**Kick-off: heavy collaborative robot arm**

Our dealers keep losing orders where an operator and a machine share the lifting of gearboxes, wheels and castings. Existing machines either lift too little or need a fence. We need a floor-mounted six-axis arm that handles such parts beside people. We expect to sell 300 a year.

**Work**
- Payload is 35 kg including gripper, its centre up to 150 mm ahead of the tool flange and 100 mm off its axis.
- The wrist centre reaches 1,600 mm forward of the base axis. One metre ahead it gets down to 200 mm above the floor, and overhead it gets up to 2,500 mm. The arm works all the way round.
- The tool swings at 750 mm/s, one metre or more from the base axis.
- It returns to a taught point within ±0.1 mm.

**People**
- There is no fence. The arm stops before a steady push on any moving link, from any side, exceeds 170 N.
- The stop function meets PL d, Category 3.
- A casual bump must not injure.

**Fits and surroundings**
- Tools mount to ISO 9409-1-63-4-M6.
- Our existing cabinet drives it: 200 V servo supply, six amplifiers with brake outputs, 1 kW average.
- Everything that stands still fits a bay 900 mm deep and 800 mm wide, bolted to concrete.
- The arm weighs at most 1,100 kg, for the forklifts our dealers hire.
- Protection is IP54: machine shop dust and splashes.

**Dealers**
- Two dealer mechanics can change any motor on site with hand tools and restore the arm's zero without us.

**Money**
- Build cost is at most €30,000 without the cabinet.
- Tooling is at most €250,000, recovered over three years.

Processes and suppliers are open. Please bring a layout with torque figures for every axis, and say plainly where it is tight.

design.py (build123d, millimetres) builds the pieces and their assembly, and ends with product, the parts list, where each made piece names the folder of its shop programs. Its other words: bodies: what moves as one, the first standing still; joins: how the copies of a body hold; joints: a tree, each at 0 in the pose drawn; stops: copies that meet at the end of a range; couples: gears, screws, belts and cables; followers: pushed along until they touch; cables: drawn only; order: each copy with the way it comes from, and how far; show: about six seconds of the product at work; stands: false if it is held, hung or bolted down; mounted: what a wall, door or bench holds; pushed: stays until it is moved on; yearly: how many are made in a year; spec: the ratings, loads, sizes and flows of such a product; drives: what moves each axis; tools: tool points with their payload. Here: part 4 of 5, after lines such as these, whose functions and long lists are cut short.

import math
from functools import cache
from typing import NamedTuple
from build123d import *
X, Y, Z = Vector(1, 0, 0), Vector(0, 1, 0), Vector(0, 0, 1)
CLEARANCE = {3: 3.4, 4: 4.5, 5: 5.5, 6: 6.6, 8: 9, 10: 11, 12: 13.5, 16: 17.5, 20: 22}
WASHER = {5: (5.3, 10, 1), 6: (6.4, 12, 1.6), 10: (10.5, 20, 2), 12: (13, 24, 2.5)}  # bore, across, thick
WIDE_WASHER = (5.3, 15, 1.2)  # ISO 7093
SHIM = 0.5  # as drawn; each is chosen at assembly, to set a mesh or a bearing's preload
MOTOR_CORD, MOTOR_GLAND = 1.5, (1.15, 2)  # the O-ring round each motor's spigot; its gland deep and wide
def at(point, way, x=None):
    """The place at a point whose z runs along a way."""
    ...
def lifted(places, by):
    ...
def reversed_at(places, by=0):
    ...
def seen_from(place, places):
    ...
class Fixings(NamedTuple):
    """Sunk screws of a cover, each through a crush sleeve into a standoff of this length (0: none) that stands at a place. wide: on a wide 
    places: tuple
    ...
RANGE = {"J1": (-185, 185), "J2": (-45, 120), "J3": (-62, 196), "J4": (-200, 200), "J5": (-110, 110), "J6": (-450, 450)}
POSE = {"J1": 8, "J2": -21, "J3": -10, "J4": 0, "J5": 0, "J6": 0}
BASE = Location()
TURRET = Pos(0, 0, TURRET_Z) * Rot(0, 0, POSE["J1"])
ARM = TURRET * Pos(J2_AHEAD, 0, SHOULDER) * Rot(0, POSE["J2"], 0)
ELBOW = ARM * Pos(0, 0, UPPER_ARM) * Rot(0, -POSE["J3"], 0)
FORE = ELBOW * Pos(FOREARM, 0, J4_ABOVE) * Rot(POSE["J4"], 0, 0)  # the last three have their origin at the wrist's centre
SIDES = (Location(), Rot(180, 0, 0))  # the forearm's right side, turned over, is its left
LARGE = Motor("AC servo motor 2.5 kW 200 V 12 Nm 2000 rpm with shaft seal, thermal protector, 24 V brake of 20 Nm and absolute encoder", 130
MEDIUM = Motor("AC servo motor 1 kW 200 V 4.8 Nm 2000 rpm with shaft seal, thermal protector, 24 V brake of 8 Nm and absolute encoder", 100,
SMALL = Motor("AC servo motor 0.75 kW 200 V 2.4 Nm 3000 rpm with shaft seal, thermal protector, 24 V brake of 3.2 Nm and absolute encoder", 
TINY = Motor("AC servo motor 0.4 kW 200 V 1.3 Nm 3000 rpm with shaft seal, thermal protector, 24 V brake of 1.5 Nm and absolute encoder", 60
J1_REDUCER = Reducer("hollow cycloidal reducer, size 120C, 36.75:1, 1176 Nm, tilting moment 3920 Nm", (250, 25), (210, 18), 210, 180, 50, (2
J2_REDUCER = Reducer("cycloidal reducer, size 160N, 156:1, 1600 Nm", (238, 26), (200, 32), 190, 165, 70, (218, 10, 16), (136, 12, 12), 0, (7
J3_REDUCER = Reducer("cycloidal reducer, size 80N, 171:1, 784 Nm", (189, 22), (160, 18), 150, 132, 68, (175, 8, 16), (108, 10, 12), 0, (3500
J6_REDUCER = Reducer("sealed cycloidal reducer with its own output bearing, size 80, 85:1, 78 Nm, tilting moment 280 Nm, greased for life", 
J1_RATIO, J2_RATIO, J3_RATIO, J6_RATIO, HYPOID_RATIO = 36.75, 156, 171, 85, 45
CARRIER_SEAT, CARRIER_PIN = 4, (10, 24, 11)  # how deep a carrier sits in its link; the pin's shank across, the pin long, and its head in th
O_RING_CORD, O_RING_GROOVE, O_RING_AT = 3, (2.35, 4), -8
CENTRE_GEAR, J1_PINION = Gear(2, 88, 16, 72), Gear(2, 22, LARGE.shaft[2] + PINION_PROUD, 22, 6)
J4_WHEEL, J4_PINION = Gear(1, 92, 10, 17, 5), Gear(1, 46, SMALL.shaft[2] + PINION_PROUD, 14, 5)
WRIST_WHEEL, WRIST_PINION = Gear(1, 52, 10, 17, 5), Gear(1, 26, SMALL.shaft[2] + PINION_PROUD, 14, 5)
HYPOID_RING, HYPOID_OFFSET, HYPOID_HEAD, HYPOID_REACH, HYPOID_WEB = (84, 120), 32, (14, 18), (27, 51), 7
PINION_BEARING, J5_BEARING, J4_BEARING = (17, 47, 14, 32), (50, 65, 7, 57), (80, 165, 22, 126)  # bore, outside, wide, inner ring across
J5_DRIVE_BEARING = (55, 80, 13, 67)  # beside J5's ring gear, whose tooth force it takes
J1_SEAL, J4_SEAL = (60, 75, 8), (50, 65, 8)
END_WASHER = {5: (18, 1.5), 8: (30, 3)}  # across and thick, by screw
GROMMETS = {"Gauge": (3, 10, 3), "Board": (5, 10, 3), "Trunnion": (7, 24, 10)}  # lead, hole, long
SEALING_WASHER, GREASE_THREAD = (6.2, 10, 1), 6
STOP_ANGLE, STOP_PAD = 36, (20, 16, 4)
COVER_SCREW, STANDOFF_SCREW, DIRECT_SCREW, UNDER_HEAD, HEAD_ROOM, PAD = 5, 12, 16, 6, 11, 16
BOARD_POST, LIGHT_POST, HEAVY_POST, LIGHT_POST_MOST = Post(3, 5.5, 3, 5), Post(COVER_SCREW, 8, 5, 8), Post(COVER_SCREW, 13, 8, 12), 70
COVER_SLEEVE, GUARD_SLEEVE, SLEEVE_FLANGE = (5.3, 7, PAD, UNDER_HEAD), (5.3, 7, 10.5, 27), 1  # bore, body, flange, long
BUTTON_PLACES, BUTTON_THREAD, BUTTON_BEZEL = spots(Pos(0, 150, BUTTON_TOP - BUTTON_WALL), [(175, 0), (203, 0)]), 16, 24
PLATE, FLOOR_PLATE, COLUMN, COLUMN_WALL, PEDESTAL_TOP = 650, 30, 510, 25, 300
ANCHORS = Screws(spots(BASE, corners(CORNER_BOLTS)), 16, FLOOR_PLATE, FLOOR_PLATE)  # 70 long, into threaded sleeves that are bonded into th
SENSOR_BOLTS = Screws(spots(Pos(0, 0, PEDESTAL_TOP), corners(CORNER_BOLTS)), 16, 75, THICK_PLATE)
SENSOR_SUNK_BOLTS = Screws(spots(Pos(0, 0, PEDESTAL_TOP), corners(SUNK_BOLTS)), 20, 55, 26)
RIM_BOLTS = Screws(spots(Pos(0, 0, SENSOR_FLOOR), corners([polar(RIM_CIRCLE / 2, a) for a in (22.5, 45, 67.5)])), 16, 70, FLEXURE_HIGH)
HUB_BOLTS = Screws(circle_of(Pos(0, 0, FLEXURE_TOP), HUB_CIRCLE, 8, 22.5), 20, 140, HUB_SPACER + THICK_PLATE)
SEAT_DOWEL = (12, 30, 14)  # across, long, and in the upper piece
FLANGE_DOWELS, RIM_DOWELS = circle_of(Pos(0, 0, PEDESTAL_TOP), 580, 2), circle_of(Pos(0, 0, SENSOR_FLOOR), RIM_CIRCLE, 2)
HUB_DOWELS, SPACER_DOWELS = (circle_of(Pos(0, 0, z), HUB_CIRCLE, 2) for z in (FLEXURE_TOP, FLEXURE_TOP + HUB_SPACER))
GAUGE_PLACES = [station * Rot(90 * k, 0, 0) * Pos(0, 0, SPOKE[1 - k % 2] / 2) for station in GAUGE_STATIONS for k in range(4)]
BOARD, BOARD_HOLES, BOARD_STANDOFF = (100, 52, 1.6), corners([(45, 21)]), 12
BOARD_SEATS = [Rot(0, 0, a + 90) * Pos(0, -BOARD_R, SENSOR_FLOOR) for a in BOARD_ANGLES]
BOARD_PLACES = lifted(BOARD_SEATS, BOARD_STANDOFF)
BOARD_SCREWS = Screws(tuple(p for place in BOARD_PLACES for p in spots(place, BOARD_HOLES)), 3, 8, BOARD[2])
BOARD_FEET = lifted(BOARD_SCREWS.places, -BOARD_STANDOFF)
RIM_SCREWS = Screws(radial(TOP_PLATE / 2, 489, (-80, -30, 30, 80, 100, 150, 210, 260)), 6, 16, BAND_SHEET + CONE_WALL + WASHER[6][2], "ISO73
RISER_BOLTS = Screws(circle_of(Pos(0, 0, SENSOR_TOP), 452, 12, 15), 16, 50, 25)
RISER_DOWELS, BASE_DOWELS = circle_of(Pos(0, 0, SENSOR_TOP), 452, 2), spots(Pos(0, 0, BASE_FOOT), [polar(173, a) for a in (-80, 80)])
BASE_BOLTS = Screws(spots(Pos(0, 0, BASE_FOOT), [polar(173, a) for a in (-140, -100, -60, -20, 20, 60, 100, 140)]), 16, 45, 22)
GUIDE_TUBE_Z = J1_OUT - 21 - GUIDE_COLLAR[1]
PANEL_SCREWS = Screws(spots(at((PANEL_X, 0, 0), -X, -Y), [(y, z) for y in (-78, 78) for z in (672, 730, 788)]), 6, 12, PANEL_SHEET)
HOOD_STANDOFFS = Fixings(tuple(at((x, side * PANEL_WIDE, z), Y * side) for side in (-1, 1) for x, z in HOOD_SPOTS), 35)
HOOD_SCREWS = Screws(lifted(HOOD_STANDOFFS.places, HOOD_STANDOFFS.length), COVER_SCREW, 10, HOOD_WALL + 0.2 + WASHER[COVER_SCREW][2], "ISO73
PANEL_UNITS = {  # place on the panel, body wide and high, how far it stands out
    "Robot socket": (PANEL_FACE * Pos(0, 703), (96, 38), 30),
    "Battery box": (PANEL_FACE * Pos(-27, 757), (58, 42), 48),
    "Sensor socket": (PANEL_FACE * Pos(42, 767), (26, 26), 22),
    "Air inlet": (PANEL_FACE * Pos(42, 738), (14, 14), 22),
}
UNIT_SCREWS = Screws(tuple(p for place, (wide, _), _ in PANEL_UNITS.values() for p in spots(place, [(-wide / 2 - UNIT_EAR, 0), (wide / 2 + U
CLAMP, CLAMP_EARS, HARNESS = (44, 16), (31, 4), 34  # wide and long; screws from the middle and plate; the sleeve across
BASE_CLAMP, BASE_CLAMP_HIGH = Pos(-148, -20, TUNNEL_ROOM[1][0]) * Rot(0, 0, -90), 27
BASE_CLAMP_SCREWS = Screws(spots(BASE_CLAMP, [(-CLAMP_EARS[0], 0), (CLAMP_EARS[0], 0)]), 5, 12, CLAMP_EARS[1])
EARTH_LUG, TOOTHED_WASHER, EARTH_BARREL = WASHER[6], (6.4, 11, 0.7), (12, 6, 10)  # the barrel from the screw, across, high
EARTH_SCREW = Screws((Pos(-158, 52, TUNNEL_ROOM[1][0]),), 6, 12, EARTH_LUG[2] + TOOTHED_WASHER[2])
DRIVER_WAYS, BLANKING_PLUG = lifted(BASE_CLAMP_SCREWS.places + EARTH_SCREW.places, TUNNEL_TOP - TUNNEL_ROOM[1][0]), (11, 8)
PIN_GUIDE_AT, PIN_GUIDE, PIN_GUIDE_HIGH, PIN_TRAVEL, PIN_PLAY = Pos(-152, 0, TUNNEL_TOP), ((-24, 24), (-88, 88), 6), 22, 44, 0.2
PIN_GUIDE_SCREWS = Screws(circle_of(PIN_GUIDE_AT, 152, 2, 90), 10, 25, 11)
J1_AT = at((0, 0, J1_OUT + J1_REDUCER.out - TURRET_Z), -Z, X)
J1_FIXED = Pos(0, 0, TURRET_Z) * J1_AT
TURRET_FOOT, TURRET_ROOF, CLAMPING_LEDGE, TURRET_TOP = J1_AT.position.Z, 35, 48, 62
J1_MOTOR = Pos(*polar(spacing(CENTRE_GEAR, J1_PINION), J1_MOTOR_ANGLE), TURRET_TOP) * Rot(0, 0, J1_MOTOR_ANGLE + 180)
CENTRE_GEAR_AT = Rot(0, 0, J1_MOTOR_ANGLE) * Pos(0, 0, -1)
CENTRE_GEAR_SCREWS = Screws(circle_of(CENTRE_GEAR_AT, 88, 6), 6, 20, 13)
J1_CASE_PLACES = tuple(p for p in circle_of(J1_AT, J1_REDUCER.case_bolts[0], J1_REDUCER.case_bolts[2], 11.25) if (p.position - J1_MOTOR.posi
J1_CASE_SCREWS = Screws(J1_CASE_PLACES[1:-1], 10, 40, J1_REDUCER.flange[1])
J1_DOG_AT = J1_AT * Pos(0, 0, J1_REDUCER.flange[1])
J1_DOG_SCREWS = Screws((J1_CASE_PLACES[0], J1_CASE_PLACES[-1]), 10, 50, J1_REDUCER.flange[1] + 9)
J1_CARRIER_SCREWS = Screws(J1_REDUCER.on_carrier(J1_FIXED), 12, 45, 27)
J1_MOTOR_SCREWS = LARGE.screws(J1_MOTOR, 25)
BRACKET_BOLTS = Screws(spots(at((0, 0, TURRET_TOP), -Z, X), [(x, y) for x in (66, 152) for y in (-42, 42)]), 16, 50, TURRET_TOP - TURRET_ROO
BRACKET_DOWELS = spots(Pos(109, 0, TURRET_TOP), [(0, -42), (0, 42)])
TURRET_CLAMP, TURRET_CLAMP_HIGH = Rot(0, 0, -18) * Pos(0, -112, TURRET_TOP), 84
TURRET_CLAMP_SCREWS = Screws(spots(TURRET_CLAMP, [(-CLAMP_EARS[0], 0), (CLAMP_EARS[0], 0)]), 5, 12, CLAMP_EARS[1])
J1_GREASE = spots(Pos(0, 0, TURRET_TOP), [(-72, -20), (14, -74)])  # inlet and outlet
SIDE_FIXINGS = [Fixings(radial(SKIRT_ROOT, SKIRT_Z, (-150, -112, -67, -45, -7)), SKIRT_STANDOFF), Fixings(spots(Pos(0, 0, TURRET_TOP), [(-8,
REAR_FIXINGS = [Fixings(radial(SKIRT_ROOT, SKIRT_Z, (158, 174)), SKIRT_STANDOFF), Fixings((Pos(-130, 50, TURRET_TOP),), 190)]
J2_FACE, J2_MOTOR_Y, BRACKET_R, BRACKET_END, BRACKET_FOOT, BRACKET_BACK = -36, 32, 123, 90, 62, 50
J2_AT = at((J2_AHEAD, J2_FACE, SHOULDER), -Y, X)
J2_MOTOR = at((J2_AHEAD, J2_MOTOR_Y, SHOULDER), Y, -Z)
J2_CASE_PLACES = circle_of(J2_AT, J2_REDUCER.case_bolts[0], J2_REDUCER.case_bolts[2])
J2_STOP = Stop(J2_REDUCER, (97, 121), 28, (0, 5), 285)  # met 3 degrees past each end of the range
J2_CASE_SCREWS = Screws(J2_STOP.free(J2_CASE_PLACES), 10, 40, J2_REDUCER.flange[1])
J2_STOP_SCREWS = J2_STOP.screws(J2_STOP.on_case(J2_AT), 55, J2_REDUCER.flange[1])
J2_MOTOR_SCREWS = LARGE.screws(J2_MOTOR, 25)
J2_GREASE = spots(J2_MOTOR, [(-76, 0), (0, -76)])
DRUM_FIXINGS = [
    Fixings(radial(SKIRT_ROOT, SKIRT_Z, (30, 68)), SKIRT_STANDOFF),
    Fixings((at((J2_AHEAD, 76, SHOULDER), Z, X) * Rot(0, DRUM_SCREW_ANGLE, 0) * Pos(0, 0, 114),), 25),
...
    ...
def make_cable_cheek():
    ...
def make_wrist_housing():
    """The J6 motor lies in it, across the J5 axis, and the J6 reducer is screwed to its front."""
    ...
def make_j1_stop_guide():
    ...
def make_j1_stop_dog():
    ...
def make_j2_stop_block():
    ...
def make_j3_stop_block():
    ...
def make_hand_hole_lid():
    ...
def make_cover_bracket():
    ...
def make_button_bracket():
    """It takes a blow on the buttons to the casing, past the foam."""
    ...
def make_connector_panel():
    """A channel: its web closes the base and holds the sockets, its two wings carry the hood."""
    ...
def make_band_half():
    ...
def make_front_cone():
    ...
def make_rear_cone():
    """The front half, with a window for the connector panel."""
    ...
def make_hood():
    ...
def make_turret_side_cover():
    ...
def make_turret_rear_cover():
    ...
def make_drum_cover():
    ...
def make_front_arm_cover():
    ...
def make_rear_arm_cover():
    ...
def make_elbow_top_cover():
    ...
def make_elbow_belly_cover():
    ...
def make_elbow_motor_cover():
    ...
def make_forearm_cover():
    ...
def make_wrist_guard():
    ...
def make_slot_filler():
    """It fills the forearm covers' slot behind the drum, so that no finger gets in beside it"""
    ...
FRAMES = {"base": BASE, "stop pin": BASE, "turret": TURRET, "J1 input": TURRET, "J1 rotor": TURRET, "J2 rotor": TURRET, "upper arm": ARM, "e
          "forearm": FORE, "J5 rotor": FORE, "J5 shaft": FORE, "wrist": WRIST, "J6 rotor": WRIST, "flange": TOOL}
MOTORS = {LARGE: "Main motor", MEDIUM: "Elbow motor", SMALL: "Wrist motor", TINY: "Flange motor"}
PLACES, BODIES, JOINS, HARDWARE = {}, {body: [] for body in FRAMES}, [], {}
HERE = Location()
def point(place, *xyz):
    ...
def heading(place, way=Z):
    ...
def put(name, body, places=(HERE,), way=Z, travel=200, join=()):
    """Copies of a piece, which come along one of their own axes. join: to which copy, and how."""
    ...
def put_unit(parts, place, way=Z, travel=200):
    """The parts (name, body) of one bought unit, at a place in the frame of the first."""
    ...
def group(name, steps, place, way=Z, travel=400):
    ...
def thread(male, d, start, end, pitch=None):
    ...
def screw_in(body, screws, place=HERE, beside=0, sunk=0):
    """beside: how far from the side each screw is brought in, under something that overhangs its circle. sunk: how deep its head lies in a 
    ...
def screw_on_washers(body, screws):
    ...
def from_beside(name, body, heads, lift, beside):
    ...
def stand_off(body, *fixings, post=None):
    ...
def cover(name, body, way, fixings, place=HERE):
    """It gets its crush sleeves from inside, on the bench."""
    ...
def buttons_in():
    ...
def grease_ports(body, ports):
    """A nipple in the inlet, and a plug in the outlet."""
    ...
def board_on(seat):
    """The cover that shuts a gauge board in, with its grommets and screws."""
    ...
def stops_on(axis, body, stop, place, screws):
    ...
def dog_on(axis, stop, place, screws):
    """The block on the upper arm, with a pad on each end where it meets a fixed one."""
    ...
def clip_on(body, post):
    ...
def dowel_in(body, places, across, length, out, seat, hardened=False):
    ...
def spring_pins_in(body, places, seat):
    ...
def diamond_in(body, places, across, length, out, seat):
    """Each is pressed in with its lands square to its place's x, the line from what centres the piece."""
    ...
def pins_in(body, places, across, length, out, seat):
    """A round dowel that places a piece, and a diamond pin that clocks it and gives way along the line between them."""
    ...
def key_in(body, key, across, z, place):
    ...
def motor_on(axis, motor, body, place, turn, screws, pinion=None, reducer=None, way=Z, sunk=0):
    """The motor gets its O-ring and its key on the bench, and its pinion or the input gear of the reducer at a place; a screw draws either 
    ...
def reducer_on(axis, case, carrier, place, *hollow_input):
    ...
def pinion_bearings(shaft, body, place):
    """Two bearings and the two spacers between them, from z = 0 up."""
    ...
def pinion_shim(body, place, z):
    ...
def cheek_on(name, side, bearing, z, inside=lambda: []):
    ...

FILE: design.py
def j5_pinion_in():
    shim = pinion_shim("forearm", WRIST_SHAFT, -SHIM)
    cartridge = put("Wrist hypoid pinion", "J5 shaft", [WRIST_SHAFT]) + pinion_bearings("J5 shaft", "forearm", WRIST_SHAFT)
    return shim + group("J5 pinion shaft", cartridge, FORE * WRIST_SHAFT, Z, 120) + pinion_shim("forearm", WRIST_SHAFT, BEARING_SPAN)


CARRIER_TURN = {"J1": (TURRET * J1_AT).inverse() * J1_FIXED, "J2": (TURRET * J2_AT).inverse() * ARM * J2_DRIVEN, "J3": (ELBOW * J3_AT).inverse() * ARM * J3_FIXED}
half_tooth = lambda gear: Rot(0, 0, 180 / gear.teeth)
COLUMN_PLACES = [Rot(0, 0, 90 * k) * at((-COLUMN / 2, COLUMN_WALL - COLUMN / 2, FLOOR_PLATE), -Y, X) for k in range(4)]
HALVES = (HERE, Rot(0, 0, 180))

PEDESTAL_STEPS = [
    *put("Floor plate", "base"), *(step for p in COLUMN_PLACES for step in put("Column wall", "base", [p], Y, 260, ("Floor plate-1", "weld"))), *put("Top flange", "base"), *from_beside("Floor anchor", "base", ANCHORS.heads, 130, 150),
    *pins_in("base", FLANGE_DOWELS, *SEAT_DOWEL, "Top flange-1"), *put("Sensor base plate", "base"), *screw_in("base", SENSOR_BOLTS), *screw_in("base", SENSOR_SUNK_BOLTS), *pins_in("base", RIM_DOWELS, *SEAT_DOWEL, "Sensor base plate-1"),
    *group("gauged flexure", [*put("Flexure", "base"), *put("Strain gauge", "base", GAUGE_PLACES, Z, 20, ("Flexure-1", "glue"))], BASE), *screw_in("base", RIM_BOLTS),
    *stand_off("base", Fixings(BOARD_FEET, BOARD_STANDOFF), post=BOARD_POST), *put("Gauge board", "base", BOARD_PLACES), *screw_in("base", BOARD_SCREWS), *(step for seat in BOARD_SEATS for step in board_on(seat)),
    *pins_in("base", HUB_DOWELS, *SEAT_DOWEL, "Flexure-1"), *put("Hub spacer", "base"), *pins_in("base", SPACER_DOWELS, *SEAT_DOWEL, "Hub spacer-1"), *put("Sensor top plate", "base"), *screw_in("base", HUB_BOLTS),
    *pins_in("base", RISER_DOWELS, *SEAT_DOWEL, "Sensor top plate-1"), *put("Riser", "base"), *screw_in("base", RISER_BOLTS), *pins_in("base", BASE_DOWELS, *SEAT_DOWEL, "Riser-1"),
]
JOINS += [[f"Column wall-{k + 1}", other, "weld"] for k in range(4) for other in ("Top flange-1", f"Column wall-{(k + 1) % 4 + 1}")]

J1_STEPS = [
    *group("J1 unit", [
        *put("Turret", "turret"), *put("J1 seal", "turret", [Pos(0, 0, TURRET_TOP - J1_SEAL[2])], join=("Turret-1", "press")), *pins_in("turret", BRACKET_DOWELS, *CARRIER_PIN, "Turret-1"),
        *put("Shoulder bracket", "turret"), *screw_in("turret", BRACKET_BOLTS),
        *group("J1 reducer", [*reducer_on("J1", "turret", "base", J1_AT, ("J1 reducer input", "J1 input")), *put("Centre gear", "J1 input", [CENTRE_GEAR_AT]), *screw_in("J1 input", CENTRE_GEAR_SCREWS)], TURRET * J1_AT),
        *screw_in("turret", J1_CASE_SCREWS), *put("J1 stop dog", "turret", [J1_DOG_AT]), *screw_in("turret", J1_DOG_SCREWS),
        *group("fixed base", [
            *put("Base", "base"), *put("Guide tube", "base", [Pos(0, 0, GUIDE_TUBE_Z)], join=("Base-1", "press")), *diamond_in("base", J1_REDUCER.pin(J1_FIXED), *CARRIER_PIN, "Base-1"),
            *put("Base cable clamp", "base", [BASE_CLAMP], -Y, 100), *screw_in("base", BASE_CLAMP_SCREWS), *put("Earth lug", "base", EARTH_SCREW.places, -X, 100),
            *put("Toothed washer", "base", lifted(EARTH_SCREW.places, EARTH_LUG[2]), -X, 100), *screw_in("base", EARTH_SCREW), *put("Blanking plug", "base", lifted(DRIVER_WAYS, -BLANKING_PLUG[1] - 1), Z, 20, ("Base-1", "press")),
            *put("J1 stop pin", "stop pin", [PIN_GUIDE_AT]), *put("J1 stop guide", "base", [PIN_GUIDE_AT]), *screw_in("base", PIN_GUIDE_SCREWS),
        ], BASE, -Z),
        *screw_in("base", J1_CARRIER_SCREWS),
    ], BASE),
    *screw_in("base", BASE_BOLTS, beside=250),
    *motor_on("J1", LARGE, "turret", J1_MOTOR, half_tooth(J1_PINION), J1_MOTOR_SCREWS, "J1 pinion", way=[Z * 78, X * -250]),
    *put("Turret cable clamp", "turret", [TURRET_CLAMP]), *screw_in("turret", TURRET_CLAMP_SCREWS), *grease_ports("turret", J1_GREASE), *grease_ports("turret", J2_GREASE),
    *put("Connector panel", "base", way=-X), *screw_in("base", PANEL_SCREWS), *(step for name, (place, *_) in PANEL_UNITS.items() for step in put(name, "base", [place])), *screw_in("base", UNIT_SCREWS),
]

J2_STEPS = [
    *group("J2 reducer", reducer_on("J2", "turret", "upper arm", J2_AT), TURRET * J2_AT), *screw_in("turret", J2_CASE_SCREWS),
    *stops_on("J2", "turret", J2_STOP, J2_AT, J2_STOP_SCREWS), *motor_on("J2", LARGE, "turret", J2_MOTOR, HERE, J2_MOTOR_SCREWS, reducer=J2_AT * Rot(0, 0, -90)),
    *group("upper arm", [*put("Upper arm", "upper arm"), *diamond_in("upper arm", ARM_PINS, *CARRIER_PIN, "Upper arm-1"), *dog_on("J2", J2_STOP, J2_DOG, J2_DOG_SCREWS), *dog_on("J3", J3_STOP, J3_DOG, J3_DOG_SCREWS)], ARM, -Y),
    *screw_on_washers("upper arm", J2_CARRIER_SCREWS),
]

ELBOW_STEPS = [
    *group("elbow", [
        *put("Elbow casing", "elbow"), *put("J4 seal", "elbow", reversed_at([J4_LINE], J4_SEAL_X + J4_SEAL[2]), -Z, join=("Elbow casing-1", "press")),  # its lip faces the grease
        *group("J3 reducer", reducer_on("J3", "elbow", "upper arm", J3_AT), ELBOW * J3_AT), *screw_in("elbow", J3_CASE_SCREWS),
        *stops_on("J3", "elbow", J3_STOP, J3_AT, J3_STOP_SCREWS), *grease_ports("elbow", J3_GREASE),
        *motor_on("J3", MEDIUM, "elbow", J3_MOTOR, HERE, J3_MOTOR_SCREWS, reducer=J3_AT), *put("Junction block", "elbow", way=Y), *screw_in("elbow", JUNCTION_SCREWS), *clip_on("elbow", ELBOW_CLIP),
        *(step for place in COVER_BRACKETS for step in put("Cover bracket", "elbow", [place]) + screw_in("elbow", COVER_BRACKET_SCREWS, place)),
    ], ELBOW, Y),
    *screw_on_washers("upper arm", J3_CARRIER_SCREWS),
    *group("forearm", [
        *put("Forearm", "forearm"), *pins_in("forearm", GEAR_CASE_DOWELS, *SMALL_DOWEL, "Forearm-1"), *put("J4 hub", "forearm", [HUB_AT], -Z), *screw_in("forearm", FOREARM_SCREWS),
        *put_unit([("J4 bearing inner ring", "forearm"), ("J4 bearing outer ring", "elbow", (FORE * HUB_AT * Pos(0, 0, -J4_BEARING[2])).inverse() * ELBOW * J4_BEARING_AT)], HUB_AT * Pos(0, 0, -J4_BEARING[2]), -Z),
        *screw_in("forearm", HUB_SCREWS), *spring_pins_in("forearm", J4_RING_DOWELS, "J4 hub-1"),
        *put("J4 ring shim", "forearm", [J4_RING_SEAT]), *put("J4 hypoid ring gear", "forearm", [J4_RING_AT]), *screw_in("forearm", J4_RING_SCREWS),
    ], FORE, X),
    *screw_in("elbow", J4_BEARING_SCREWS, beside=150), *pins_in("elbow", DRIVE_DOWELS, *SMALL_DOWEL, "Elbow casing-1"),
    *group("J4 drive", [
        *put("J4 drive housing", "elbow", [DRIVE_AT]), *pinion_shim("elbow", J4_SHAFT, J4_FIRST_BEARING - SHIM), *pinion_bearings("J4 shaft", "elbow", J4_SHAFT * Pos(0, 0, J4_FIRST_BEARING)), *pinion_shim("elbow", J4_SHAFT, J4_NUT),
        *group("J4 pinion shaft", [*put("J4 hypoid pinion", "J4 shaft", [J4_SHAFT]), *key_in("J4 shaft", WHEEL_KEY, PINION_SHAFT, WHEEL_KEY_Z, J4_SHAFT), *put("J4 wheel", "J4 shaft", [J4_SHAFT]),
                                   *put("Pinion collar", "J4 shaft", [J4_SHAFT * Pos(0, 0, J4_WHEEL.width)])], ELBOW * J4_SHAFT, -Z, 120),
        *put("Lock nut", "J4 shaft", [J4_SHAFT * Pos(0, 0, J4_NUT)]), *put("J4 bearing cap", "elbow", [J4_CAP_AT]), *screw_in("elbow", J4_CAP_SCREWS),
        *motor_on("J4", SMALL, "elbow", J4_MOTOR, half_tooth(J4_PINION), J4_MOTOR_SCREWS, "J4 pinion"),
    ], ELBOW * DRIVE_AT),
    *screw_in("elbow", DRIVE_SCREWS), *grease_ports("elbow", J4_GREASE), *buttons_in(),
]

WRIST_STEPS = [
    *group("wrist", [
        *put("Wrist housing", "wrist"), *spring_pins_in("wrist", TRUNNION_DOWELS, "Wrist housing-1"), *dowel_in("wrist", J5_PIN_AT, *J5_PIN, "Wrist housing-1", hardened=True),
        *put_unit([("J6 reducer case", "wrist"), ("J6 reducer carrier", "flange", Rot(0, 0, POSE["J6"]))], J6_AT), *screw_in("wrist", J6_CASE_SCREWS),
        *motor_on("J6", TINY, "wrist", J6_MOTOR, HERE, J6_MOTOR_SCREWS, reducer=J6_AT, sunk=60), *put("Tool flange", "flange", [SPINDLE_AT]), *screw_in("flange", J6_CARRIER_SCREWS),
        *put("J5 trunnion", "wrist", [TRUNNION_AT]), *put("J6 trunnion", "wrist", [SIDES[1] * TRUNNION_AT]), *screw_in("wrist", DRIVE_TRUNNION_SCREWS), *screw_in("wrist", TRUNNION_SCREWS, SIDES[1]),
        *put("Trunnion grommet", "wrist", [SIDES[1] * TRUNNION_AT * Pos(0, 0, J6_TRUNNION_END)], Z, 30, ("J6 trunnion-1", "press")),
        *cheek_on("Wrist cheek", SIDES[0], "J5 drive bearing", J5_DRIVE_BEARING_Z, j5_pinion_in), *cheek_on("Cable cheek", SIDES[1], "J5 bearing", J5_BEARING_Z),
        *spring_pins_in("wrist", WRIST_RING_DOWELS, "J5 trunnion-1"),
        *put("Wrist ring shim", "wrist", [WRIST_RING_SEAT]), *put("Wrist hypoid ring gear", "wrist", [WRIST_RING_AT]), *screw_in("wrist", WRIST_RING_SCREWS),
        *(step for side in SIDES for step in put("Cheek lid", "forearm", [side * LID_AT]) + screw_in("forearm", LID_SCREWS, side)),
        *put("Bearing retainer", "forearm", [RETAINER_AT], -Z), *put("Inner spacer", "J5 shaft", [WRIST_SHAFT * Pos(0, 0, BEARING_SPAN)], Z, 60), *key_in("J5 shaft", WHEEL_KEY, PINION_SHAFT, WRIST_WHEEL_Z + WHEEL_KEY_Z, WRIST_SHAFT),
        *put("Wrist wheel", "J5 shaft", [WRIST_SHAFT * Pos(0, 0, WRIST_WHEEL_Z)], Z, 60), *put("Lock nut", "J5 shaft", [WRIST_SHAFT * Pos(0, 0, WRIST_NUT)], Z, 30),
        *put("Wrist gear case", "forearm", [FOREARM_FRONT], -Z), *screw_in("forearm", BOTH_CHEEK_SCREWS), *grease_ports("forearm", J5_GREASE),
        *motor_on("J5", SMALL, "forearm", WRIST_MOTOR, Rot(0, 0, 90 - WRIST_LEAN) * half_tooth(WRIST_PINION), WRIST_MOTOR_SCREWS, "Wrist pinion"),
        *put("Wrist socket", "forearm", [WRIST_SOCKET_AT]), *screw_in("forearm", WRIST_SOCKET_SCREWS), *clip_on("forearm", FOREARM_CLIP),
    ], FORE, X),
    *screw_in("forearm", GEAR_CASE_SCREWS), *put("Slot filler", "forearm", way=[X * 9, Z * 200], join=("Bearing retainer-1", "glue")), *put("Hand hole lid", "forearm", [HAND_HOLE_AT]), *screw_in("forearm", HAND_LID_SCREWS),
]

JOINS += [join for bearing, trunnion, cheek_ in (("J5 drive", "J5", "Wrist"), ("J5", "J6", "Cable")) for join in ([f"{bearing} bearing inner ring-1", f"{trunnion} trunnion-1", "press"], [f"{bearing} bearing outer ring-1", f"{cheek_} cheek-1", "press"])]

COVER_STEPS = [
    *put("Arm cable clamp", "upper arm", ARM_CLAMPS), *screw_in("upper arm", ARM_CLAMP_SCREWS),
    *(step for side in SIDES for step in put("Wrist guard", "wrist", [side]) + put("Guard sleeve", "wrist", [side * p for p in reversed_at(GUARD_SCREWS.heads)], -Z, 60) + screw_in("wrist", GUARD_SCREWS, side)),
    *stand_off("elbow", *TOP_FIXINGS, *BELLY_FIXINGS, *CAP_FIXINGS), *cover("Elbow belly cover", "elbow", -Z, BELLY_FIXINGS),
    *cover("Elbow top cover", "elbow", Z, TOP_FIXINGS), *cover("Elbow motor cover", "elbow", Y, CAP_FIXINGS),
    *stand_off("forearm", FORE_FIXINGS[0]._replace(places=both(FORE_FIXINGS[0].places))), *(step for side in SIDES for step in cover("Forearm cover", "forearm", -Y, FORE_FIXINGS, side)),
    *stand_off("turret", *SIDE_FIXINGS, *REAR_FIXINGS, *DRUM_FIXINGS), *cover("Turret side cover", "turret", -Y, SIDE_FIXINGS),
    *stand_off("upper arm", *ARM_FIXINGS[1], *ARM_FIXINGS[-1], *ARM_INNER_FIXINGS), *cover("Front arm cover", "upper arm", X, ARM_FIXINGS[1]), *cover("Rear arm cover", "upper arm", -X, ARM_FIXINGS[-1] + ARM_INNER_FIXINGS),
    *cover("Drum cover", "turret", Y, DRUM_FIXINGS), *cover("Turret rear cover", "turret", -X, REAR_FIXINGS),
    *put("Band half", "base", HALVES, [X * 20, Z * 25, X * 400]), *put("Front cone", "base", way=X, travel=400), *put("Rear cone", "base", HALVES[1:], X, 400), *screw_on_washers("base", RIM_SCREWS),
    *stand_off("base", HOOD_STANDOFFS), *put("Hood", "base", way=-X, travel=300), *screw_on_washers("base", HOOD_SCREWS),
]


if __name__ == "__main__":
    assembly = Compound(children=[
        PLACES["Floor plate"][0] * make_floor_plate(),  # Floor plate-1
        *[place * make_column_wall() for place in PLACES["Column wall"]],  # Column wall
        PLACES["Top flange"][0] * make_top_flange(),  # Top flange-1
        *[place * make_floor_anchor() for place in PLACES["Floor anchor"]],  # Floor anchor
        PLACES["Sensor base plate"][0] * make_sensor_base_plate(),  # Sensor base plate-1
        PLACES["Flexure"][0] * make_flexure(),  # Flexure-1
        *[place * make_strain_gauge() for place in PLACES["Strain gauge"]],  # Strain gauge
        *[place * make_gauge_board() for place in PLACES["Gauge board"]],  # Gauge board
        *[place * make_board_cover() for place in PLACES["Board cover"]],  # Board cover
        *[place * make_grommet(*GROMMETS["Gauge"]) for place in PLACES["Gauge grommet"]],  # Gauge grommet
        *[place * make_grommet(*GROMMETS["Board"]) for place in PLACES["Board grommet"]],  # Board grommet
        PLACES["Hub spacer"][0] * make_hub_spacer(),  # Hub spacer-1
        PLACES["Sensor top plate"][0] * make_sensor_top_plate(),  # Sensor top plate-1
        PLACES["Riser"][0] * make_riser(),  # Riser-1
        PLACES["Turret"][0] * make_turret(),  # Turret-1
        PLACES["J1 seal"][0] * make_lip_seal(*J1_SEAL),  # J1 seal-1
        PLACES["Shoulder bracket"][0] * make_shoulder_bracket(),  # Shoulder bracket-1
        PLACES["J1 reducer case"][0] * make_reducer_case(J1_REDUCER, seen_from(J1_AT, J1_CASE_PLACES)),  # J1 reducer case-1
        PLACES["J1 reducer carrier"][0] * make_reducer_carrier(J1_REDUCER),  # J1 reducer carrier-1
        PLACES["J1 reducer input"][0] * make_hollow_input(),  # J1 reducer input-1
        PLACES["J1 O-ring"][0] * make_o_ring(o_ring_bore(J1_REDUCER), O_RING_CORD),  # J1 O-ring-1
        PLACES["Centre gear"][0] * make_centre_gear(),  # Centre gear-1
        PLACES["J1 stop dog"][0] * make_j1_stop_dog(),  # J1 stop dog-1
        PLACES["Base"][0] * make_base(),  # Base-1
        PLACES["Guide tube"][0] * make_guide_tube(),  # Guide tube-1
        PLACES["Base cable clamp"][0] * make_cable_clamp(BASE_CLAMP_HIGH),  # Base cable clamp-1
        PLACES["Earth lug"][0] * make_earth_lug(),  # Earth lug-1
        PLACES["Toothed washer"][0] * make_ring(*TOOTHED_WASHER),  # Toothed washer-1
        *[place * make_dowel(*BLANKING_PLUG) for place in PLACES["Blanking plug"]],  # Blanking plug
        PLACES["J1 stop pin"][0] * make_j1_stop_pin(),  # J1 stop pin-1
        PLACES["J1 stop guide"][0] * make_j1_stop_guide(),  # J1 stop guide-1
        *[place * make_motor(LARGE) for place in PLACES["Main motor stator"]],  # Main motor stator
        *[place * make_rotor(LARGE) for place in PLACES["Main motor rotor"]],  # Main motor rotor
        *[place * make_brake(LARGE) for place in PLACES["Main motor brake"]],  # Main motor brake
        *[place * make_encoder(LARGE) for place in PLACES["Main motor encoder"]],  # Main motor encoder
        *[place * make_o_ring(LARGE.spigot[0], MOTOR_CORD) for place in PLACES["Main motor O-ring"]],  # Main motor O-ring
        PLACES["J1 pinion"][0] * make_j1_pinion(),  # J1 pinion-1
        PLACES["End washer M8"][0] * make_end_washer(8),  # End washer M8-1
        PLACES["Turret cable clamp"][0] * make_cable_clamp(TURRET_CLAMP_HIGH),  # Turret cable clamp-1
        *[place * make_grease_nipple() for place in PLACES["Grease nipple"]],  # Grease nipple
        *[place * make_ring(*SEALING_WASHER) for place in PLACES["Sealing washer"]],  # Sealing washer
        PLACES["Connector panel"][0] * make_connector_panel(),  # Connector panel-1
        PLACES["Robot socket"][0] * make_panel_unit("Robot socket"),  # Robot socket-1
        PLACES["Battery box"][0] * make_panel_unit("Battery box"),  # Battery box-1
        PLACES["Sensor socket"][0] * make_panel_unit("Sensor socket"),  # Sensor socket-1
        PLACES["Air inlet"][0] * make_panel_unit("Air inlet"),  # Air inlet-1
        PLACES["J2 reducer case"][0] * make_reducer_case(J2_REDUCER, seen_from(J2_AT, J2_CASE_PLACES)),  # J2 reducer case-1
        PLACES["J2 reducer carrier"][0] * make_reducer_carrier(J2_REDUCER, LARGE),  # J2 reducer carrier-1
        PLACES["J2 O-ring"][0] * make_o_ring(o_ring_bore(J2_REDUCER), O_RING_CORD),  # J2 O-ring-1
        *[place * make_j2_stop_block() for place in PLACES["J2 stop block"]],  # J2 stop block
        PLACES["J2 reducer input"][0] * make_reducer_input(J2_REDUCER, LARGE, J2_MOTOR_Y - J2_FACE),  # J2 reducer input-1
        PLACES["Upper arm"][0] * make_upper_arm(),  # Upper arm-1
        *[place * make_stop_pad() for place in PLACES["Stop pad"]],  # Stop pad
        *[place * make_j3_stop_block() for place in PLACES["J3 stop block"]],  # J3 stop block
        PLACES["Elbow casing"][0] * make_elbow_casing(),  # Elbow casing-1
        PLACES["J4 seal"][0] * make_lip_seal(*J4_SEAL),  # J4 seal-1
        PLACES["J3 reducer case"][0] * make_reducer_case(J3_REDUCER, seen_from(J3_AT, J3_CASE_PLACES)),  # J3 reducer case-1
        PLACES["J3 reducer carrier"][0] * make_reducer_carrier(J3_REDUCER, MEDIUM),  # J3 reducer carrier-1
        PLACES["J3 O-ring"][0] * make_o_ring(o_ring_bore(J3_REDUCER), O_RING_CORD),  # J3 O-ring-1
        PLACES["Elbow motor stator"][0] * make_motor(MEDIUM),  # Elbow motor stator-1
        PLACES["Elbow motor rotor"][0] * make_rotor(MEDIUM),  # Elbow motor rotor-1
        PLACES["Elbow motor brake"][0] * make_brake(MEDIUM),  # Elbow motor brake-1
        PLACES["Elbow motor encoder"][0] * make_encoder(MEDIUM),  # Elbow motor encoder-1
        PLACES["Elbow motor O-ring"][0] * make_o_ring(MEDIUM.spigot[0], MOTOR_CORD),  # Elbow motor O-ring-1
        PLACES["J3 reducer input"][0] * make_reducer_input(J3_REDUCER, MEDIUM, J3_MOTOR_Y - J3_FACE),  # J3 reducer input-1
        PLACES["Junction block"][0] * make_junction_block(),  # Junction block-1
        *[place * make_lead_clip() for place in PLACES["Lead clip"]],  # Lead clip
        *[place * make_cover_bracket() for place in PLACES["Cover bracket"]],  # Cover bracket
        PLACES["Forearm"][0] * make_forearm(),  # Forearm-1
        PLACES["J4 hub"][0] * make_j4_hub(),  # J4 hub-1
        PLACES["J4 bearing inner ring"][0] * make_j4_inner_ring(),  # J4 bearing inner ring-1
        PLACES["J4 bearing outer ring"][0] * make_j4_outer_ring(),  # J4 bearing outer ring-1
        PLACES["J4 ring shim"][0] * make_shim(*SHIMS["J4 ring"], J4_RING_SCREWS, J4_RING_DOWELS, J4_RING_AT),  # J4 ring shim-1
        PLACES["J4 hypoid ring gear"][0] * make_j4_ring(),  # J4 hypoid ring gear-1
        PLACES["J4 drive housing"][0] * make_j4_drive_housing(),  # J4 drive housing-1
        *[place * make_shim(*SHIMS["Pinion"]) for place in PLACES["Pinion shim"]],  # Pinion shim
        *[place * make_inner_ring(PINION_BEARING) for place in PLACES["Pinion bearing inner ring"]],  # Pinion bearing inner ring
        *[place * make_outer_ring(PINION_BEARING) for place in PLACES["Pinion bearing outer ring"]],  # Pinion bearing outer ring
        *[place * make_inner_spacer() for place in PLACES["Inner spacer"]],  # Inner spacer
        *[place * make_outer_spacer() for place in PLACES["Outer spacer"]],  # Outer spacer
        PLACES["J4 hypoid pinion"][0] * make_hypoid_pinion(J4_SHAFT.position.Y, 0, J4_NUT),  # J4 hypoid pinion-1
        PLACES["J4 wheel"][0] * make_j4_wheel(),  # J4 wheel-1
        PLACES["Pinion collar"][0] * make_pinion_collar(),  # Pinion collar-1
        *[place * make_lock_nut() for place in PLACES["Lock nut"]],  # Lock nut
        PLACES["J4 bearing cap"][0] * make_j4_bearing_cap(),  # J4 bearing cap-1
        *[place * make_motor(SMALL) for place in PLACES["Wrist motor stator"]],  # Wrist motor stator
        *[place * make_rotor(SMALL) for place in PLACES["Wrist motor rotor"]],  # Wrist motor rotor
        *[place * make_brake(SMALL) for place in PLACES["Wrist motor brake"]],  # Wrist motor brake
        *[place * make_encoder(SMALL) for place in PLACES["Wrist motor encoder"]],  # Wrist motor encoder
        *[place * make_o_ring(SMALL.spigot[0], MOTOR_CORD) for place in PLACES["Wrist motor O-ring"]],  # Wrist motor O-ring
        PLACES["J4 pinion"][0] * make_j4_pinion(),  # J4 pinion-1
        *[place * make_end_washer(5) for place in PLACES["End washer M5"]],  # End washer M5
        PLACES["Button bracket"][0] * make_button_bracket(),  # Button bracket-1
        PLACES["Stop button"][0] * make_push_button(),  # Stop button-1
        PLACES["Resume button"][0] * make_push_button(),  # Resume button-1
        *[place * make_nut(BUTTON_THREAD, 19, 4) for place in PLACES["Button nut"]],  # Button nut
        PLACES["Wrist housing"][0] * make_wrist_housing(),  # Wrist housing-1
        PLACES["J6 reducer case"][0] * make_j6_reducer_case(),  # J6 reducer case-1
        PLACES["J6 reducer carrier"][0] * make_reducer_carrier(J6_REDUCER, TINY),  # J6 reducer carrier-1
        PLACES["Flange motor stator"][0] * make_motor(TINY),  # Flange motor stator-1
        PLACES["Flange motor rotor"][0] * make_rotor(TINY),  # Flange motor rotor-1
        PLACES["Flange motor brake"][0] * make_brake(TINY),  # Flange motor brake-1
        PLACES["Flange motor encoder"][0] * make_encoder(TINY),  # Flange motor encoder-1
        PLACES["Flange motor O-ring"][0] * make_o_ring(TINY.spigot[0], MOTOR_CORD),  # Flange motor O-ring-1
        PLACES["J6 reducer input"][0] * make_reducer_input(J6_REDUCER, TINY, J6_WALL),  # J6 reducer input-1
        PLACES["Tool flange"][0] * make_tool_flange(),  # Tool flange-1
        PLACES["J5 trunnion"][0] * make_j5_trunnion(),  # J5 trunnion-1
        PLACES["J6 trunnion"][0] * make_j6_trunnion(),  # J6 trunnion-1
        PLACES["Trunnion grommet"][0] * make_grommet(*GROMMETS["Trunnion"]),  # Trunnion grommet-1
        PLACES["Wrist cheek"][0] * make_wrist_cheek(),  # Wrist cheek-1
        PLACES["Wrist hypoid pinion"][0] * make_hypoid_pinion(-WRIST_SHAFT.position.X, WRIST_WHEEL_Z, WRIST_NUT),  # Wrist hypoid pinion-1
        PLACES["J5 drive bearing shim"][0] * make_shim(*SHIMS["J5 drive bearing"]),  # J5 drive bearing shim-1
        PLACES["J5 drive bearing inner ring"][0] * make_inner_ring(J5_DRIVE_BEARING),  # J5 drive bearing inner ring-1
        PLACES["J5 drive bearing outer ring"][0] * make_outer_ring(J5_DRIVE_BEARING),  # J5 drive bearing outer ring-1
        PLACES["J5 bearing shim"][0] * make_shim(*SHIMS["J5 bearing"]),  # J5 bearing shim-1
        PLACES["J5 bearing inner ring"][0] * make_inner_ring(J5_BEARING),  # J5 bearing inner ring-1
        PLACES["J5 bearing outer ring"][0] * make_outer_ring(J5_BEARING),  # J5 bearing outer ring-1
        PLACES["Cable cheek"][0] * make_cable_cheek(),  # Cable cheek-1
        PLACES["Wrist ring shim"][0] * make_shim(*SHIMS["Wrist ring"], WRIST_RING_SCREWS, WRIST_RING_DOWELS, WRIST_RING_AT),  # Wrist ring shim-1
        PLACES["Wrist hypoid ring gear"][0] * make_wrist_ring(),  # Wrist hypoid ring gear-1
        *[place * make_cheek_lid() for place in PLACES["Cheek lid"]],  # Cheek lid
        PLACES["Bearing retainer"][0] * make_bearing_retainer(),  # Bearing retainer-1
        PLACES["Wrist wheel"][0] * make_wrist_wheel(),  # Wrist wheel-1
        PLACES["Wrist gear case"][0] * make_wrist_gear_case(),  # Wrist gear case-1
        PLACES["Wrist pinion"][0] * make_wrist_pinion(),  # Wrist pinion-1
        PLACES["Wrist socket"][0] * make_wrist_socket(),  # Wrist socket-1
        PLACES["Slot filler"][0] * make_slot_filler(),  # Slot filler-1
        PLACES["Hand hole lid"][0] * make_hand_hole_lid(),  # Hand hole lid-1
        *[place * make_cable_clamp(ARM_CLAMP_HIGH) for place in PLACES["Arm cable clamp"]],  # Arm cable clamp
        *[place * make_wrist_guard() for place in PLACES["Wrist guard"]],  # Wrist guard
        *[place * make_crush_sleeve(*GUARD_SLEEVE) for place in PLACES["Guard sleeve"]],  # Guard sleeve
        PLACES["Elbow belly cover"][0] * make_elbow_belly_cover(),  # Elbow belly cover-1
        *[place * make_crush_sleeve(*COVER_SLEEVE) for place in PLACES["Cover sleeve"]],  # Cover sleeve
        *[place * make_ring(*WIDE_WASHER) for place in PLACES["Wide washer"]],  # Wide washer
        PLACES["Elbow top cover"][0] * make_elbow_top_cover(),  # Elbow top cover-1
        PLACES["Elbow motor cover"][0] * make_elbow_motor_cover(),  # Elbow motor cover-1
        *[place * make_forearm_cover() for place in PLACES["Forearm cover"]],  # Forearm cover
        PLACES["Turret side cover"][0] * make_turret_side_cover(),  # Turret side cover-1
        PLACES["Front arm cover"][0] * make_front_arm_cover(),  # Front arm cover-1
        PLACES["Rear arm cover"][0] * make_rear_arm_cover(),  # Rear arm cover-1
        PLACES["Drum cover"][0] * make_drum_cover(),  # Drum cover-1
        PLACES["Turret rear cover"][0] * make_turret_rear_cover(),  # Turret rear cover-1
        *[place * make_band_half() for place in PLACES["Band half"]],  # Band half
        PLACES["Front cone"][0] * make_front_cone(),  # Front cone-1
        PLACES["Rear cone"][0] * make_rear_cone(),  # Rear cone-1
        PLACES["Hood"][0] * make_hood(),  # Hood-1
        *[place * make_screw(4, 10, "ISO7380") for place in PLACES["Button screw M4x10"]],  # Button screw M4x10
        *[place * make_screw(4, 12, "ISO7380") for place in PLACES["Button screw M4x12"]],  # Button screw M4x12

        *[place * make_screw(5, 10, "ISO7380") for place in PLACES["Button screw M5x10"]],  # Button screw M5x10
        *[place * make_screw(5, 12, "ISO7380") for place in PLACES["Button screw M5x12"]],  # Button screw M5x12
        *[place * make_screw(5, 16, "ISO7380") for place in PLACES["Button screw M5x16"]],  # Button screw M5x16
        *[place * make_screw(6, 16, "ISO7380") for place in PLACES["Button screw M6x16"]],  # Button screw M6x16
        PLACES["Button screw M8x16"][0] * make_screw(8, 16, "ISO7380"),  # Button screw M8x16-1
        *[place * make_screw(3, 8) for place in PLACES["Cap screw M3x8"]],  # Cap screw M3x8
        *[place * make_screw(4, 8) for place in PLACES["Cap screw M4x8"]],  # Cap screw M4x8
        *[place * make_screw(4, 12) for place in PLACES["Cap screw M4x12"]],  # Cap screw M4x12
        *[place * make_screw(4, 16) for place in PLACES["Cap screw M4x16"]],  # Cap screw M4x16
        *[place * make_screw(4, 45) for place in PLACES["Cap screw M4x45"]],  # Cap screw M4x45
        *[place * make_screw(5, 10) for place in PLACES["Cap screw M5x10"]],  # Cap screw M5x10
        *[place * make_screw(5, 12) for place in PLACES["Cap screw M5x12"]],  # Cap screw M5x12
        *[place * make_screw(5, 16) for place in PLACES["Cap screw M5x16"]],  # Cap screw M5x16
        *[place * make_screw(5, 25) for place in PLACES["Cap screw M5x25"]],  # Cap screw M5x25
        *[place * make_screw(5, 30) for place in PLACES["Cap screw M5x30"]],  # Cap screw M5x30
        *[place * make_screw(5, 35) for place in PLACES["Cap screw M5x35"]],  # Cap screw M5x35
        *[place * make_screw(5, 40) for place in PLACES["Cap screw M5x40"]],  # Cap screw M5x40
        *[place * make_screw(5, 50) for place in PLACES["Cap screw M5x50"]],  # Cap screw M5x50
        *[place * make_screw(6, 8) for place in PLACES["Cap screw M6x8"]],  # Cap screw M6x8
        *[place * make_screw(6, 12) for place in PLACES["Cap screw M6x12"]],  # Cap screw M6x12
        *[place * make_screw(6, 16) for place in PLACES["Cap screw M6x16"]],  # Cap screw M6x16
        *[place * make_screw(6, 20) for place in PLACES["Cap screw M6x20"]],  # Cap screw M6x20
        *[place * make_screw(6, 30) for place in PLACES["Cap screw M6x30"]],  # Cap screw M6x30
        *[place * make_screw(6, 50) for place in PLACES["Cap screw M6x50"]],  # Cap screw M6x50
        *[place * make_screw(8, 20) for place in PLACES["Cap screw M8x20"]],  # Cap screw M8x20
        *[place * make_screw(8, 25) for place in PLACES["Cap screw M8x25"]],  # Cap screw M8x25
        *[place * make_screw(8, 35) for place in PLACES["Cap screw M8x35"]],  # Cap screw M8x35
        *[place * make_screw(8, 60) for place in PLACES["Cap screw M8x60"]],  # Cap screw M8x60
        *[place * make_screw(10, 25) for place in PLACES["Cap screw M10x25"]],  # Cap screw M10x25
        *[place * make_screw(10, 30) for place in PLACES["Cap screw M10x30"]],  # Cap screw M10x30
        *[place * make_screw(10, 40) for place in PLACES["Cap screw M10x40"]],  # Cap screw M10x40
        *[place * make_screw(10, 50) for place in PLACES["Cap screw M10x50"]],  # Cap screw M10x50
        *[place * make_screw(10, 55) for place in PLACES["Cap screw M10x55"]],  # Cap screw M10x55
        *[place * make_screw(12, 40) for place in PLACES["Cap screw M12x40"]],  # Cap screw M12x40
        *[place * make_screw(12, 45) for place in PLACES["Cap screw M12x45"]],  # Cap screw M12x45
        *[place * make_screw(16, 45) for place in PLACES["Cap screw M16x45"]],  # Cap screw M16x45
        *[place * make_screw(16, 50) for place in PLACES["Cap screw M16x50"]],  # Cap screw M16x50
        *[place * make_screw(16, 70) for place in PLACES["Cap screw M16x70"]],  # Cap screw M16x70
        *[place * make_screw(16, 75) for place in PLACES["Cap screw M16x75"]],  # Cap screw M16x75
        *[place * make_screw(20, 55) for place in PLACES["Cap screw M20x55"]],  # Cap screw M20x55
        *[place * make_screw(20, 140) for place in PLACES["Cap screw M20x140"]],  # Cap screw M20x140
        *[place * make_dowel(*SMALL_DOWEL[:2]) for place in PLACES["Dowel 6x16"]],  # Dowel 6x16
        *[place * make_spring_pin() for place in PLACES["Spring pin"]],  # Spring pin
        *[place * make_dowel(*CHEEK_DOWEL[:2]) for place in PLACES["Dowel 6x24"]],  # Dowel 6x24
        PLACES["Dowel 8x26"][0] * make_dowel(*J5_PIN[:2]),  # Dowel 8x26-1
        PLACES["Dowel 10x24"][0] * make_dowel(*CARRIER_PIN[:2]),  # Dowel 10x24-1
        *[place * make_dowel(12, 30) for place in PLACES["Dowel 12x30"]],  # Dowel 12x30
        *[place * make_diamond_pin(*SMALL_DOWEL) for place in PLACES["Diamond pin 6x16"]],  # Diamond pin 6x16
        *[place * make_diamond_pin(*CHEEK_DOWEL) for place in PLACES["Diamond pin 6x24"]],  # Diamond pin 6x24
        *[place * make_diamond_pin(*CARRIER_PIN) for place in PLACES["Diamond pin 10x24"]],  # Diamond pin 10x24
        *[place * make_diamond_pin(*SEAT_DOWEL) for place in PLACES["Diamond pin 12x30"]],  # Diamond pin 12x30
        PLACES["Key 4x10"][0] * make_key(4, 10),  # Key 4x10-1
        *[place * make_key(5, 8) for place in PLACES["Key 5x8"]],  # Key 5x8
        *[place * make_key(5, 10) for place in PLACES["Key 5x10"]],  # Key 5x10
        *[place * make_key(6, 18) for place in PLACES["Key 6x18"]],  # Key 6x18
        PLACES["Key 6x20"][0] * make_key(6, 20),  # Key 6x20-1
        *[place * make_standoff(BOARD_STANDOFF, BOARD_POST) for place in PLACES["Standoff M3x12"]],  # Standoff M3x12
        *[place * make_standoff(10, LIGHT_POST) for place in PLACES["Standoff M5x10"]],  # Standoff M5x10
        *[place * make_standoff(15, LIGHT_POST) for place in PLACES["Standoff M5x15"]],  # Standoff M5x15
        *[place * make_standoff(20, LIGHT_POST) for place in PLACES["Standoff M5x20"]],  # Standoff M5x20
        *[place * make_standoff(25, LIGHT_POST) for place in PLACES["Standoff M5x25"]],  # Standoff M5x25
        *[place * make_standoff(30, LIGHT_POST) for place in PLACES["Standoff M5x30"]],  # Standoff M5x30
        *[place * make_standoff(35, LIGHT_POST) for place in PLACES["Standoff M5x35"]],  # Standoff M5x35
        *[place * make_standoff(45, LIGHT_POST) for place in PLACES["Standoff M5x45"]],  # Standoff M5x45
        *[place * make_standoff(55, LIGHT_POST) for place in PLACES["Standoff M5x55"]],  # Standoff M5x55
        *[place * make_standoff(70, LIGHT_POST) for place in PLACES["Standoff M5x70"]],  # Standoff M5x70
        *[place * make_standoff(105, HEAVY_POST) for place in PLACES["Standoff M5x105"]],  # Standoff M5x105
        PLACES["Standoff M5x110"][0] * make_standoff(110, HEAVY_POST),  # Standoff M5x110-1
        PLACES["Standoff M5x140"][0] * make_standoff(140, HEAVY_POST),  # Standoff M5x140-1
        PLACES["Standoff M5x150"][0] * make_standoff(150, HEAVY_POST),  # Standoff M5x150-1
        PLACES["Standoff M5x185"][0] * make_standoff(185, HEAVY_POST),  # Standoff M5x185-1
        PLACES["Standoff M5x190"][0] * make_standoff(190, HEAVY_POST),  # Standoff M5x190-1
        *[place * make_ring(*WASHER[5]) for place in PLACES["Washer M5"]],  # Washer M5
        *[place * make_ring(*WASHER[6]) for place in PLACES["Washer M6"]],  # Washer M6
        *[place * make_ring(*WASHER[10]) for place in PLACES["Washer M10"]],  # Washer M10
        *[place * make_ring(*WASHER[12]) for place in PLACES["Washer M12"]],  # Washer M12
    ])

# ================================================================ the product

BLACK, GREY, GREEN = "#16140f paint", "dark grey paint", "#66dc3c plastic"
MADE = {  # material and finish: pieces
    ("structural steel S355", BLACK): ("Floor plate", "Column wall", "Top flange", "Sensor base plate", "Hub spacer", "Sensor top plate"),
    ("steel DC01", BLACK): ("Band half",),
    ("mild steel S235", "zinc steel"): ("Connector panel", "Cover bracket", "Button bracket", "Hand hole lid"),
    ("alloy steel 42CrMo4", "zinc steel"): ("Flexure",),
    ("alloy steel 42CrMo4", "steel"): ("J4 hub", "J5 trunnion", "J6 trunnion"),
    ("alloy steel 42CrMo4", "blackened steel"): ("Tool flange", "J1 stop pin"),
    ("steel C45", "steel"): ("Guide tube", "Inner spacer", "Outer spacer", "Pinion collar"),
    ("steel C45", "blackened steel"): ("J1 stop dog", "J1 stop guide", "J2 stop block", "J3 stop block"),
    ("case-hardening steel 16MnCr5", "steel"): ("Centre gear", "J1 pinion", "J4 wheel", "J4 pinion", "Wrist wheel", "Wrist pinion"),
    ("cast iron", GREY): ("Riser", "Base", "Turret", "Shoulder bracket"),
    ("aluminium A356", GREY): ("Upper arm", "Elbow casing", "Forearm"),
    ("aluminium 6061-T6", "aluminium"): ("Board cover", "J4 drive housing", "J4 bearing cap", "Wrist gear case", "Bearing retainer", "Wrist cheek", "Cable cheek", "Cheek lid", "Wrist housing"),
    ("foam", GREEN): ("Turret side cover", "Turret rear cover", "Drum cover", "Front arm cover", "Rear arm cover", "Elbow top cover", "Elbow belly cover", "Elbow motor cover", "Forearm cover", "Slot filler"),
    ("foam", "#f0ecd0 plastic"): ("Wrist guard",),
    ("ABS", "#16140f plastic"): ("Front cone", "Rear cone", "Hood"),
    ("FR4", "green plastic"): ("Gauge board",),
}


def bought(name, material="steel C45", finish="steel", **more):
    return {"bought": name, "material": material, "finish": finish, **more}


def o_ring(bore, cord):
    return {"bought": f"ORING {bore}x{cord}", "material": "rubber NBR", "finish": "black rubber"}


def bought_pieces():
    pieces = {}
    for motor, name in MOTORS.items():
        for part, grams, finish in zip(("stator", "rotor", "brake", "encoder"), motor.grams, ("black paint", "steel", "black paint", "red plastic")):
            pieces[f"{name} {part}"] = bought(motor.name, finish=finish, grams=grams, **({"threads": rotor_thread(motor).threads()} if part == "rotor" else {}))
        pieces[f"{name} O-ring"] = o_ring(motor.spigot[0], MOTOR_CORD)
    for axis, reducer in (("J1", J1_REDUCER), ("J2", J2_REDUCER), ("J3", J3_REDUCER), ("J6", J6_REDUCER)):
        threads = ([], carrier_threads(reducer).threads(), CENTRE_GEAR_SCREWS.tapped(7).within(J1_AT).threads() if reducer.bore else [])
        pieces |= {f"{axis} reducer {part}": bought(reducer.name, "bearing steel 100Cr6", grams=grams, threads=tapped) for part, grams, tapped in zip(("case", "carrier", "input"), reducer.grams, threads)}
        pieces |= {} if reducer is J6_REDUCER else {f"{axis} O-ring": o_ring(o_ring_bore(reducer), O_RING_CORD)}
    for axis, (bore, across, wide) in (("J1", J1_SEAL), ("J4", J4_SEAL)):
        pieces[f"{axis} seal"] = bought(f"radial shaft seal DIN 3760 {bore} x {across} x {wide}", "rubber NBR", "black rubber")
    for name, kind, grams in (
        ("Pinion", "angular-contact ball bearing 7303 B, 17 x 47 x 14, ground for pairing with a light preload", (50, 60)), ("J5", "sealed angular-contact ball bearing 71810, 50 x 65 x 7", (22, 28)), ("J4", "crossed-roller bearing 80 x 165 x 22 with mounting holes and a seal on each side", (1200, 1420)),
        ("J5 drive", "sealed angular-contact ball bearing 71911 C, 55 x 80 x 13", (80, 100)),
    ):
        pieces |= {f"{name} bearing {ring} ring": bought(kind, "bearing steel 100Cr6", grams=g) for ring, g in zip(("inner", "outer"), grams)}
    for name, nut in (("J4", J4_NUT), ("Wrist", WRIST_NUT)):
        kind = f"{name.lower().replace('j', 'J')} hypoid reducer set {HYPOID_RATIO}:1, ring gear {HYPOID_RING[1]}, lapped as a pair"
        pieces[f"{name} hypoid ring gear"] = bought(kind, "case-hardening steel 16MnCr5")
        pieces[f"{name} hypoid pinion"] = bought(kind, "case-hardening steel 16MnCr5", threads=[thread(True, PINION_SHAFT, nut + LOCK_NUT[1] + 1, nut - 1, 1)])
    for name, (bore, across) in SHIMS.items():
        pieces[f"{name} shim"] = bought(f"shim ring {bore} x {across}, from a set in steps of 0.05")
    for name, (_, body, _, long) in (("Cover", COVER_SLEEVE), ("Guard", GUARD_SLEEVE)):
        pieces[f"{name} sleeve"] = bought(f"flanged spacer sleeve {body} x {long}", "aluminium 6061-T6", "aluminium")
    for name, (lead, hole, _) in GROMMETS.items():
        pieces[f"{name} grommet"] = bought(f"slit sealing grommet for a lead of {lead} in a hole of {hole}", "rubber NBR", "black rubber")
    for name, colour in (("Stop", "red"), ("Resume", "dark green")):
        pieces[f"{name} button"] = bought(f"{name.lower()} push button 16 mm, {colour}, 24 V 1 A, two contacts", "PA6", f"{colour} plastic", grams=14, threads=[thread(True, BUTTON_THREAD, 0, -14, 1)])
    return pieces | {f"End washer M{size}": bought(f"hardened washer {CLEARANCE[size]} x {across} x {thick}") for size, (across, thick) in END_WASHER.items()} | {
        "Wide washer": bought(f"wide washer ISO 7093 M{COVER_SCREW}", finish="blackened steel"),
        "Blanking plug": bought("blanking plug {} x {}".format(*BLANKING_PLUG), "rubber NBR", "black rubber"),
        "Floor anchor": bought(f"socket screw M{ANCHORS.size} for a bonded anchor sleeve", "bolt steel 23MnB4", "blackened steel"),
        "Stop pad": bought("urethane buffer pad {} x {} x {}".format(*STOP_PAD), "TPU", "#c8a040 plastic"),
        "Sealing washer": bought(f"sealing ring DIN 7603 A {GREASE_THREAD} x {SEALING_WASHER[1]}", "copper", "copper"),
        "Earth lug": bought(f"ring terminal M{EARTH_SCREW.size} for the earth wire, 4 mm2", "copper", "tin"),
        "Toothed washer": bought(f"toothed lock washer DIN 6797 A {TOOTHED_WASHER[0]}", "spring steel", "zinc steel"),
        "Base cable clamp": bought(f"lined harness clamp {HARNESS}", "PA6-GF30", "black plastic"),
        "Lead clip": bought(f"lined cable clamp {LEAD_CLIP[0]}", "PA6", "black plastic"),
        "Lock nut": bought("self-locking slotted nut M{} x 1, {} x {}".format(PINION_SHAFT, *LOCK_NUT), threads=[thread(False, PINION_SHAFT, 0, LOCK_NUT[1], 1)]),
        "Button nut": bought(f"panel nut M{BUTTON_THREAD} x 1", "brass C360", "nickel", threads=[thread(False, BUTTON_THREAD, 0, 4, 1)]),
        "Grease nipple": bought("grease nipple DIN 71412 A M6", finish="zinc steel", threads=[thread(True, 6, 0, -5.5)]),
        "Strain gauge": bought("foil strain gauge, half bridge 1000 ohm, temperature-matched to steel, potted", "PA6", "#b8742a plastic", grams=0.5),
        "Turret cable clamp": bought(f"lined harness clamp {HARNESS} on a post", "PA6-GF30", "black plastic"),
        "Arm cable clamp": bought(f"lined harness clamp {HARNESS}, hanging", "PA6-GF30", "black plastic"),
        "Junction block": bought("keyed connector block for four servo motors and two buttons, 250 V 16 A, with the tool's socket (24 V 1.5 A, 8 inputs, 8 outputs) and air coupling", "PA6-GF30", "grey plastic", grams=260),
        "Robot socket": bought("heavy-duty keyed socket, 72 poles, 500 V 25 A, with earth", "aluminium A380", "grey paint", grams=330),
        "Sensor socket": bought("keyed signal socket, 16 poles, 24 V 2 A", "zinc", "nickel", grams=45),
        "Wrist socket": bought("keyed bulkhead coupler for a hybrid servo lead, 250 V 8 A, with earth", "zinc", "nickel", grams=60),
        "Air inlet": bought("bulkhead push-in coupling for an air tube of 8, 7 bar", "brass C360", "nickel", grams=40),
        "Battery box": bought("battery box with a screw lid, a 0.5 A fuse and four AA cells, 6 V, for the encoders", "ABS", "black plastic", grams=150),
    }


def hinge(name, on, moves, place, way=Z):
    place = FRAMES[on] * place
    return {"name": name, "type": "hinge", "on": on, "moves": moves, "at": point(place, 0, 0, 0), "axis": heading(place, way), **({"range": [end - POSE[name] for end in RANGE[name]]} if name in RANGE else {})}


def geared(follows, drive, ratio, *between, **more):
    return {"follows": follows, "drive": drive, "ratio": ratio, "between": list(between), **more}


def drive(joint, motor, copy, rated, peak, speed):
    return {"joint": joint, "by": [f"{MOTORS[motor]} {part}-{copy}" for part in ("stator", "rotor")], "rated": rated, "peak": peak, "speed": speed, "brake": True}


def via(body, xyz, way, place=HERE):
    return [body, point(FRAMES[body] * place, *xyz), heading(FRAMES[body] * place, Vector(way).normalized())]


def into_plug(body, motor, place, which):
    return via(body, (0, 0, 0), -Z, place * motor_plug(motor, which))


def cable(d, *through, finish="black rubber"):
    return {"d": d, "finish": finish, "through": list(through)}
